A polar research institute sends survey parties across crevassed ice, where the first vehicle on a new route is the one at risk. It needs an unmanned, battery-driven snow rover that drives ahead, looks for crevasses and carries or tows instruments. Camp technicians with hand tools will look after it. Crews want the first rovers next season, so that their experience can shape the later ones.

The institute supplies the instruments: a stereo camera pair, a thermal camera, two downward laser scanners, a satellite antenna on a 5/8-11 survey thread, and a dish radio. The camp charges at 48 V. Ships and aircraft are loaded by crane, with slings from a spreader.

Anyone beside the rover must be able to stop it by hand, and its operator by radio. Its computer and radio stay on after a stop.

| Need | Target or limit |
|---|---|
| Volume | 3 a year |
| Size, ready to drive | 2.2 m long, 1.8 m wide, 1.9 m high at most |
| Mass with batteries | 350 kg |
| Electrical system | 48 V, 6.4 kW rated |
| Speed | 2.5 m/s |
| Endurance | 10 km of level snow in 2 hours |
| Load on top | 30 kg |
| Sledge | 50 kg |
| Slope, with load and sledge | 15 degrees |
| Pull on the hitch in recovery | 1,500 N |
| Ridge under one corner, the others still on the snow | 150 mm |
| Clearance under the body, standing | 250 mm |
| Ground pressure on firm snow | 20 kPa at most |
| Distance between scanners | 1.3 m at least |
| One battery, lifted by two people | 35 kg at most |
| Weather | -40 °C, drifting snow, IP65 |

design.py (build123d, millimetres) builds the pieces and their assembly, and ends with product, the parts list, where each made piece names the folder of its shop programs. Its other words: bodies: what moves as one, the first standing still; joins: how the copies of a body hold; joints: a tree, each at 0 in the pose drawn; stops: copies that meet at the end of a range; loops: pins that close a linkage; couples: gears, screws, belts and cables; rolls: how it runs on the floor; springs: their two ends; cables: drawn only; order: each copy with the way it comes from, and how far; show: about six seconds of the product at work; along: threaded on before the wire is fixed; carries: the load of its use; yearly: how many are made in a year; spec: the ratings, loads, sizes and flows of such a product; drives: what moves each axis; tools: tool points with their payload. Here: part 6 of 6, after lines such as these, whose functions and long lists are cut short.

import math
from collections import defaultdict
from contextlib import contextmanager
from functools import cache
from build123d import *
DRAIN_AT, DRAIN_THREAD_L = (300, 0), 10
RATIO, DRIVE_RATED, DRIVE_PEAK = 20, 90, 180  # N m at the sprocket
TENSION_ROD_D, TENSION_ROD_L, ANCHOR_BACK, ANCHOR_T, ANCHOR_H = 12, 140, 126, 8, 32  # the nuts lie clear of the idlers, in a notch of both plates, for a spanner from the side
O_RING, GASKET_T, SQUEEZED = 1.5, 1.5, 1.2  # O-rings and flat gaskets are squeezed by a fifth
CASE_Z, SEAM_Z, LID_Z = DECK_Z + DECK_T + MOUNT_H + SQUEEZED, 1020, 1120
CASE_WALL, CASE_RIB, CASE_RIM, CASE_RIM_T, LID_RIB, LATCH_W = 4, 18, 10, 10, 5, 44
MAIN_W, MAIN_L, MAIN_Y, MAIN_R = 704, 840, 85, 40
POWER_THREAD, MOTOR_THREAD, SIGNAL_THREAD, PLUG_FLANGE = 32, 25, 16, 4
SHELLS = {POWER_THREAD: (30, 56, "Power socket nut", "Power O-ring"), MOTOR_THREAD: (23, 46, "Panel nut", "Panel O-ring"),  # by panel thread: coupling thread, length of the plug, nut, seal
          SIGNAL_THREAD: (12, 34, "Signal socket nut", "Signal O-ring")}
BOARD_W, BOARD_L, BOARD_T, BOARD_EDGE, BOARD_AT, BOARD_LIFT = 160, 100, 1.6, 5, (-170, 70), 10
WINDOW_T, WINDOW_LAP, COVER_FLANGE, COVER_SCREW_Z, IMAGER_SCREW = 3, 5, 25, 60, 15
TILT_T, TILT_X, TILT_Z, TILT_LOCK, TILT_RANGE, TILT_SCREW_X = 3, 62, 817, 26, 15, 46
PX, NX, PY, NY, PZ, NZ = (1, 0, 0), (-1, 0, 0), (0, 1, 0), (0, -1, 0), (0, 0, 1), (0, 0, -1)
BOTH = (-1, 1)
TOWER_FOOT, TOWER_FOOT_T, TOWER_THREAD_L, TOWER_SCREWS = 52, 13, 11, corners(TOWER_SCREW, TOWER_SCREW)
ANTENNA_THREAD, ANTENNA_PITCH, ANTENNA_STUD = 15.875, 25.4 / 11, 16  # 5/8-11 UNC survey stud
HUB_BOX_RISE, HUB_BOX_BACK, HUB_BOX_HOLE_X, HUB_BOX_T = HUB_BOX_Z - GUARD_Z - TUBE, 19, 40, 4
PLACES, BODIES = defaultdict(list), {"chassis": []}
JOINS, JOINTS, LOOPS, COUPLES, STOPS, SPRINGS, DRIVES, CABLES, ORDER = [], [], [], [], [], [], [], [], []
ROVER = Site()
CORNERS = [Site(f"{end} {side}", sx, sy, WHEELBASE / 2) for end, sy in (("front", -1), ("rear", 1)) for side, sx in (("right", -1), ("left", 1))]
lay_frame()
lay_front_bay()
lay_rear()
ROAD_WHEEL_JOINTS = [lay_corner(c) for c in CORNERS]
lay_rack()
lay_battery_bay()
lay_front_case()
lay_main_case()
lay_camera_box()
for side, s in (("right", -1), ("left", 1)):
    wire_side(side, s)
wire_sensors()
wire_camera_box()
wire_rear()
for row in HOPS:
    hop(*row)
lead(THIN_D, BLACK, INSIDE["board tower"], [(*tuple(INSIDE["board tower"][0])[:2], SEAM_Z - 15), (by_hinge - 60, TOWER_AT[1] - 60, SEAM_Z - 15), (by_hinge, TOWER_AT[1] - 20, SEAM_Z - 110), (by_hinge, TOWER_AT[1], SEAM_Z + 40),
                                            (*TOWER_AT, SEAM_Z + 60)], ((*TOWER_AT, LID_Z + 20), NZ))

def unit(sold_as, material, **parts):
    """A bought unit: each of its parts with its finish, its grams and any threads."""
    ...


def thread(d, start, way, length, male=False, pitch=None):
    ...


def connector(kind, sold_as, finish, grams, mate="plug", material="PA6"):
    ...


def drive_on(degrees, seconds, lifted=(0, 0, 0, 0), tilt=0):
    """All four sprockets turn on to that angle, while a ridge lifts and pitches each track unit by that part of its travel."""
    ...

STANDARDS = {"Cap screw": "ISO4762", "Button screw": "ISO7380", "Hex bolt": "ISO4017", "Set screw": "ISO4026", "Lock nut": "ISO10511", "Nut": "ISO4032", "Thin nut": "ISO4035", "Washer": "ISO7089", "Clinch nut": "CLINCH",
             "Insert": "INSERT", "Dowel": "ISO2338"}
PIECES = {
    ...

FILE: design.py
    **connector("Data", "M12 Ethernet connector, X-coded, PoE, IP67", "black plastic", 20),
    **connector("Trunk", "M12 hybrid connector, Y-coded, Ethernet and 4 x 6 A, IP67", "black plastic", 20),
    **connector("Release", "M12 power connector, T-coded, 63 V 12 A, IP67", "black plastic", 20, "cap"),
    **connector("Stop", "M12 connector, B-coded, 5 pins, 60 V 4 A, IP67", "black plastic", 20),
    **connector("Antenna", "coaxial bulkhead connector TNC, 50 ohm, 6 GHz, IP67", "steel", 25, material="brass"),
    **{nut: {"bought": f"panel nut M{d} x 1.5", "material": "PA6", "finish": "black plastic", "grams": 4, "threads": [thread(d, (0, 0, 0), PZ, 5, pitch=1.5)]} for d, (*_, nut, _) in SHELLS.items()},
    **unit("drain and breather plug M16 x 1.5, IP66", "PA6", Drain_plug=("#b9bcc4 plastic", 10, thread(SIGNAL_THREAD, (0, 0, 0), NZ, DRAIN_THREAD_L, True, 1.5))),
    **unit("battery isolator switch, two poles with their outputs bridged, 60 V 2 x 200 A", "PA6", Isolator=("black plastic", 200, thread(22, (0, 0, 0), PZ, 12, True, 1))),
    **unit("knob for the battery isolator", "PA6", Isolator_knob=("#c8561e plastic", 18)),
    **unit("emergency stop button 22 mm, two opening contacts, 24 V 4 A, IP67", "PA6", Stop_button=("red plastic", 55, thread(22, (0, 0, 0), NZ, 16, True, 1))),
    **unit("emergency stop button in a box 72 x 76 x 72 with M6 foot, two opening contacts, 24 V 4 A, IP67", "PA6", Stop_box=("yellow plastic", 190, thread(6, (0, 0, 0), PZ, 14)), Stop_box_button=("red plastic", 35)),
    **unit("panel nut M22 x 1", "PA6", Switch_nut=("black plastic", 4, thread(22, (0, 0, 0), PZ, 5, pitch=1))),
    **unit("fanless computer 24 V 60 W, -40 C", "aluminium", Computer=("black anodised aluminium", 3400)),
    **unit("Ethernet switch with PoE, 24 V 8 W", "aluminium", Network_switch=("#3c5a78 paint", 450)),
    **unit("satellite receiver, RTK, 12 V 3 W", "aluminium", Satellite_receiver=("aluminium", 300)),
    **unit("radio handset and stop receiver 900 MHz, 12 V 2 W", "aluminium", Radio_receiver=("#d8b020 paint", 250)),
    **unit("inertial unit 5 V 1 W, USB", "aluminium", Inertial_unit=("#d8641e paint", 70)),
    **unit("two-channel safety relay 24 V 6 A", "PA6", Safety_relay=("yellow plastic", 320)),
    **unit("isolated converter 48 V to 24 V 400 W, fused", "aluminium", Main_converter=("aluminium", 1100)),
    **unit("isolated converter 48 V to 12 V 60 W, fused", "aluminium", Aux_converter=("aluminium", 450)),
    **unit("PTC heater 24 V 40 W with thermostat and thermal fuse", "aluminium", Case_heater=("aluminium", 180)),
    **unit("servo driver 48 V 40 A, 80 A peak, CANopen, safe torque off", "aluminium", Servo_driver=("#24466e paint", 620)),
    **unit("sealed contactor 48 V 350 A, coil 24 V 2 W", "PA6", Contactor=("black plastic", 420)),
    **unit("precharge unit 47 ohm 25 W, with a relay that feeds the contactor's coil once the bus is at 90 per cent", "aluminium", Precharge_resistor=("brass", 60)),
    **unit("brake chopper 48 V 50 A, opens at 56 V", "aluminium", Brake_chopper=("#24466e paint", 260)),
    **unit("braking resistor 1.2 ohm, 600 W, 2.6 kW for 60 s, IP65, with thermal switch", "aluminium", Braking_resistor=("aluminium", 1400)),
    **unit("terminal block 24 V 10 A, with a blocking diode for the brake release", "PA6", Terminal_block=("#8a8d90 plastic", 90)),
    **unit("two-channel thermostat 48 V 2 x 4 A for heating mats, fused", "aluminium", Heater_controller=("aluminium", 150)),
    **unit("busbar block 400 A with fuses of 5 x 60 A, 40 A and 15 A, and a return bar", "PA6", Fuse_block=("black plastic", 260)),
    **unit("main fuse 58 V 175 A in a covered holder", "PA6", Main_fuse=("red plastic", 110)),
    **unit("hexagon spacer M3 x 10, male to female", "brass", Board_post=("brass", 2, thread(3, (0, 0, 0), NZ, 6, True), thread(3, (0, 0, BOARD_LIFT), NZ, 7))),
    **unit("LED signal tower 50 mm, 24 V 3 W, three colours, on a stem", "PC", Tower_stem=("#a9adb0 plastic", 220, *(thread(4, (x, y, SQUEEZED), PZ, TOWER_THREAD_L - SQUEEZED) for x, y in TOWER_SCREWS)),
           Green_lens=("#1f8a4c plastic", 50), Amber_lens=("#e8a030 plastic", 50), Red_lens=("#c03028 plastic", 50)),
    **unit("dome laser scanner 24 V 7 W, Ethernet, IP67", "aluminium", Scanner_body=("#8d9096 paint", 220), Scanner_dome=("black plastic", 45)),
    **unit("satellite antenna, 5/8-11 mount", "ASA", Satellite_antenna=("#d8dade plastic", 180, thread(ANTENNA_THREAD, (0, 0, 0), PZ, ANTENNA_STUD + 2, pitch=ANTENNA_PITCH))),
    **unit("driving camera on a ball stand, PoE 3 W, IP67", "aluminium", Top_camera=("black paint", 190, thread(6, (0, 0, 0), PZ, 14))),
    **unit("stub antenna 900 MHz", "ASA", Stub_antenna=("black plastic", 45, thread(6, (0, 0, 0), PZ, 14))),
    **unit("heated window 75 x 3, 24 V 3 W", "glass", Large_window=("#2a2630 glass", 33)),
    **unit("germanium window 52 x 3", "glass", Small_window=("#1a1a16 glass", 34)),
    **unit("colour camera with lens, 24 V 4 W, Ethernet, IP67", "aluminium", Stereo_camera=("black anodised aluminium", 380, *(thread(4, (s * IMAGER_SCREW, 0, 0), PZ, 9) for s in BOTH))),
    **unit("thermal camera with lens, 24 V 3 W, Ethernet, IP67", "aluminium", Thermal_camera=("black anodised aluminium", 260, *(thread(4, (s * IMAGER_SCREW, 0, 0), PZ, 9) for s in BOTH))),
    **unit("sealed Ethernet switch, 4 ports with 24 V passed through and a 24 V outlet, 2 W, IP67", "aluminium", Camera_switch=("#3c5a78 paint", 170, *(thread(4, (s * IMAGER_SCREW, 0, 0), PZ, 9) for s in BOTH))),
    **unit("round LED work lamp 70 mm, 24 V 10 W, IP67", "aluminium", Lamp_body=("black paint", 240, thread(8, (0, 0, 0), PZ, 16)), Lamp_lens=("#b9bcc4 plastic", 25)),
    **unit("fisheye camera 95 mm, PoE 4 W, IP67", "aluminium", Nose_camera=("#dfe3ea paint", 380), Nose_camera_lens=("#1c2c44 glass", 12)),
    **unit("sealed sensor hub with PoE switch, 24 V 5 W, IP67", "aluminium", Sensor_hub=("#1f5a60 paint", 330, *(thread(4, (s * HUB_BOX_HOLE_X, 0, 0), NY, 8) for s in BOTH))),
    **unit("dish radio 5 GHz 185 mm with pole clip, PoE 8 W", "ASA", Dish_radio=("#c9cdd0 plastic", 530)),
    **unit("mast head with weather sensor and camera on a pole clip, PoE 4 W", "ASA", Mast_head=("#c9cdd0 plastic", 140), Mast_camera=("black plastic", 70)),
    **{seal: {"bought": f"ORING {d + 1}x{O_RING}", "material": "silicone"} for d, (*_, seal) in SHELLS.items()},
    "Tension rod": {"bought": f"ROD M{TENSION_ROD_D}x{TENSION_ROD_L}"},
    **{name: {"bought": f"{STANDARDS[kind]} {size}", "finish": "stainless steel"} for name in PLACES for kind, _, size in [name.rpartition(" ")] if kind in STANDARDS},
}

product = {
    "name": "Four-track polar exploration rover",
    "yearly": 3,
    "pieces": PIECES,
    "bodies": BODIES,
    "joins": JOINS,
    "joints": JOINTS,
    "loops": LOOPS,
    "couples": COUPLES,
    "stops": STOPS,
    "springs": SPRINGS,
    "drives": DRIVES,
    "order": ORDER,
    "rolls": {"along": [0, -1, 0], "wheels": ROAD_WHEEL_JOINTS[:1], "driven_by": ROAD_WHEEL_JOINTS[0][0]},
    # Supply rails
    #   48 V, 2 x 175 A: each pack > its own 200 A connectors and 175 A main fuse > its own pole of the isolator > fuse block's live bar. All returns meet on the block's return bar.
    #     A pack closes its own contactor only with both plugs home, and beside the other only within 1 V of it. The drives' peak is 164 A a pack; on one pack alone the drivers are held to 40 A each.
    #   48 V charge: charging socket > 40 A fuse > live bar; the isolator makes its pins dead.
    #   48 V drive: live bar > contactor > four 60 A fuses > four servo drivers, 40 A and 80 A peak > the motors' power leads.
    #   48 V braking: drive bus > 60 A fuse > brake chopper > braking resistor, 2.6 kW at 56 V when the packs refuse charge; its thermal switch slows a long descent to what 600 W holds.
    #   48 V aux, 13 A: live bar > 15 A fuse > right link > main converter's input, and on from there to aux converter and heater controller; it stays on when the drives are stopped.
    #   48 V mats, 2 x 1.6 A: heater controller > each pack's signal lead > its heating mat, kept at 5 C by the pack's second thermistor; the charger feeds it too.
    #   24 V, 16 A, main converter: computer, network switch, safety relay, controller board, and by the trunk the sensor hub.
    #   24 V brakes, 4 x 0.5 A: controller board > left link > terminal block > each motor's signal socket. For towing, 24 V on the release socket opens the brakes alone.
    #   12 V, 5 A, aux converter: satellite receiver and radio receiver, each with a 50 ohm coaxial lead to its antenna. The inertial unit hangs on the computer's USB.
    #   PoE: dish radio and mast head from the network switch, top camera and nose camera from the sensor hub. Scanners and camera switch take 24 V and Ethernet from the hub; the three cameras from that switch.
    # Motors: each has its own driver, a power lead, and a signal lead for encoder, winding temperature and the 24 V brake.
    # Controller board: CAN to the computer and to the drivers (left link); it reads the packs' thermistors, and switches the brakes, lamps, signal tower and case heater.
    # Stop: five buttons in series and the radio receiver open the safety relay. That cuts the brakes' supply, and by left link and terminal block the drivers' torque inputs and the precharge unit, which drops the contactor.
    # Start: the precharge unit charges the bus through 47 ohm, and feeds the contactor's coil at 90 per cent, after half a second.
    "cables": CABLES,
    "tools": [{"on": "Main lid-1", "at": [0, MAIN_Y, LID_Z + LID_RIB], "payload_kg": 30}],
    "carries": [{"on": ["Main lid-1"], "newtons": 300}, {"on": ["Hitch-1"], "newtons": 1500, "way": [0, 1, 0]}],
    "spec": {"grams": 350000,
             "volts": 48, "watts": 6400, "run_hours": 2,  # the watts are the rating; two hours are 10 km of level snow at 2.2 kW
             "size": [1606, 1970, 1720], "ip": 65, "hot": {"Case heater-1": 80},
             "loads": [{"joint": c.body("drive"), "newton_metres": DRIVE_PEAK} for c in CORNERS]},
    "show": [{"light": True, "seconds": 0.5},
             drive_on(270, 1.3), drive_on(450, 0.9, (1, 0.5, 0, 0)), drive_on(630, 0.9, (0, 0, 1, 0.5)), drive_on(780, 0.8, tilt=TILT_RANGE), drive_on(270, 2)],
}
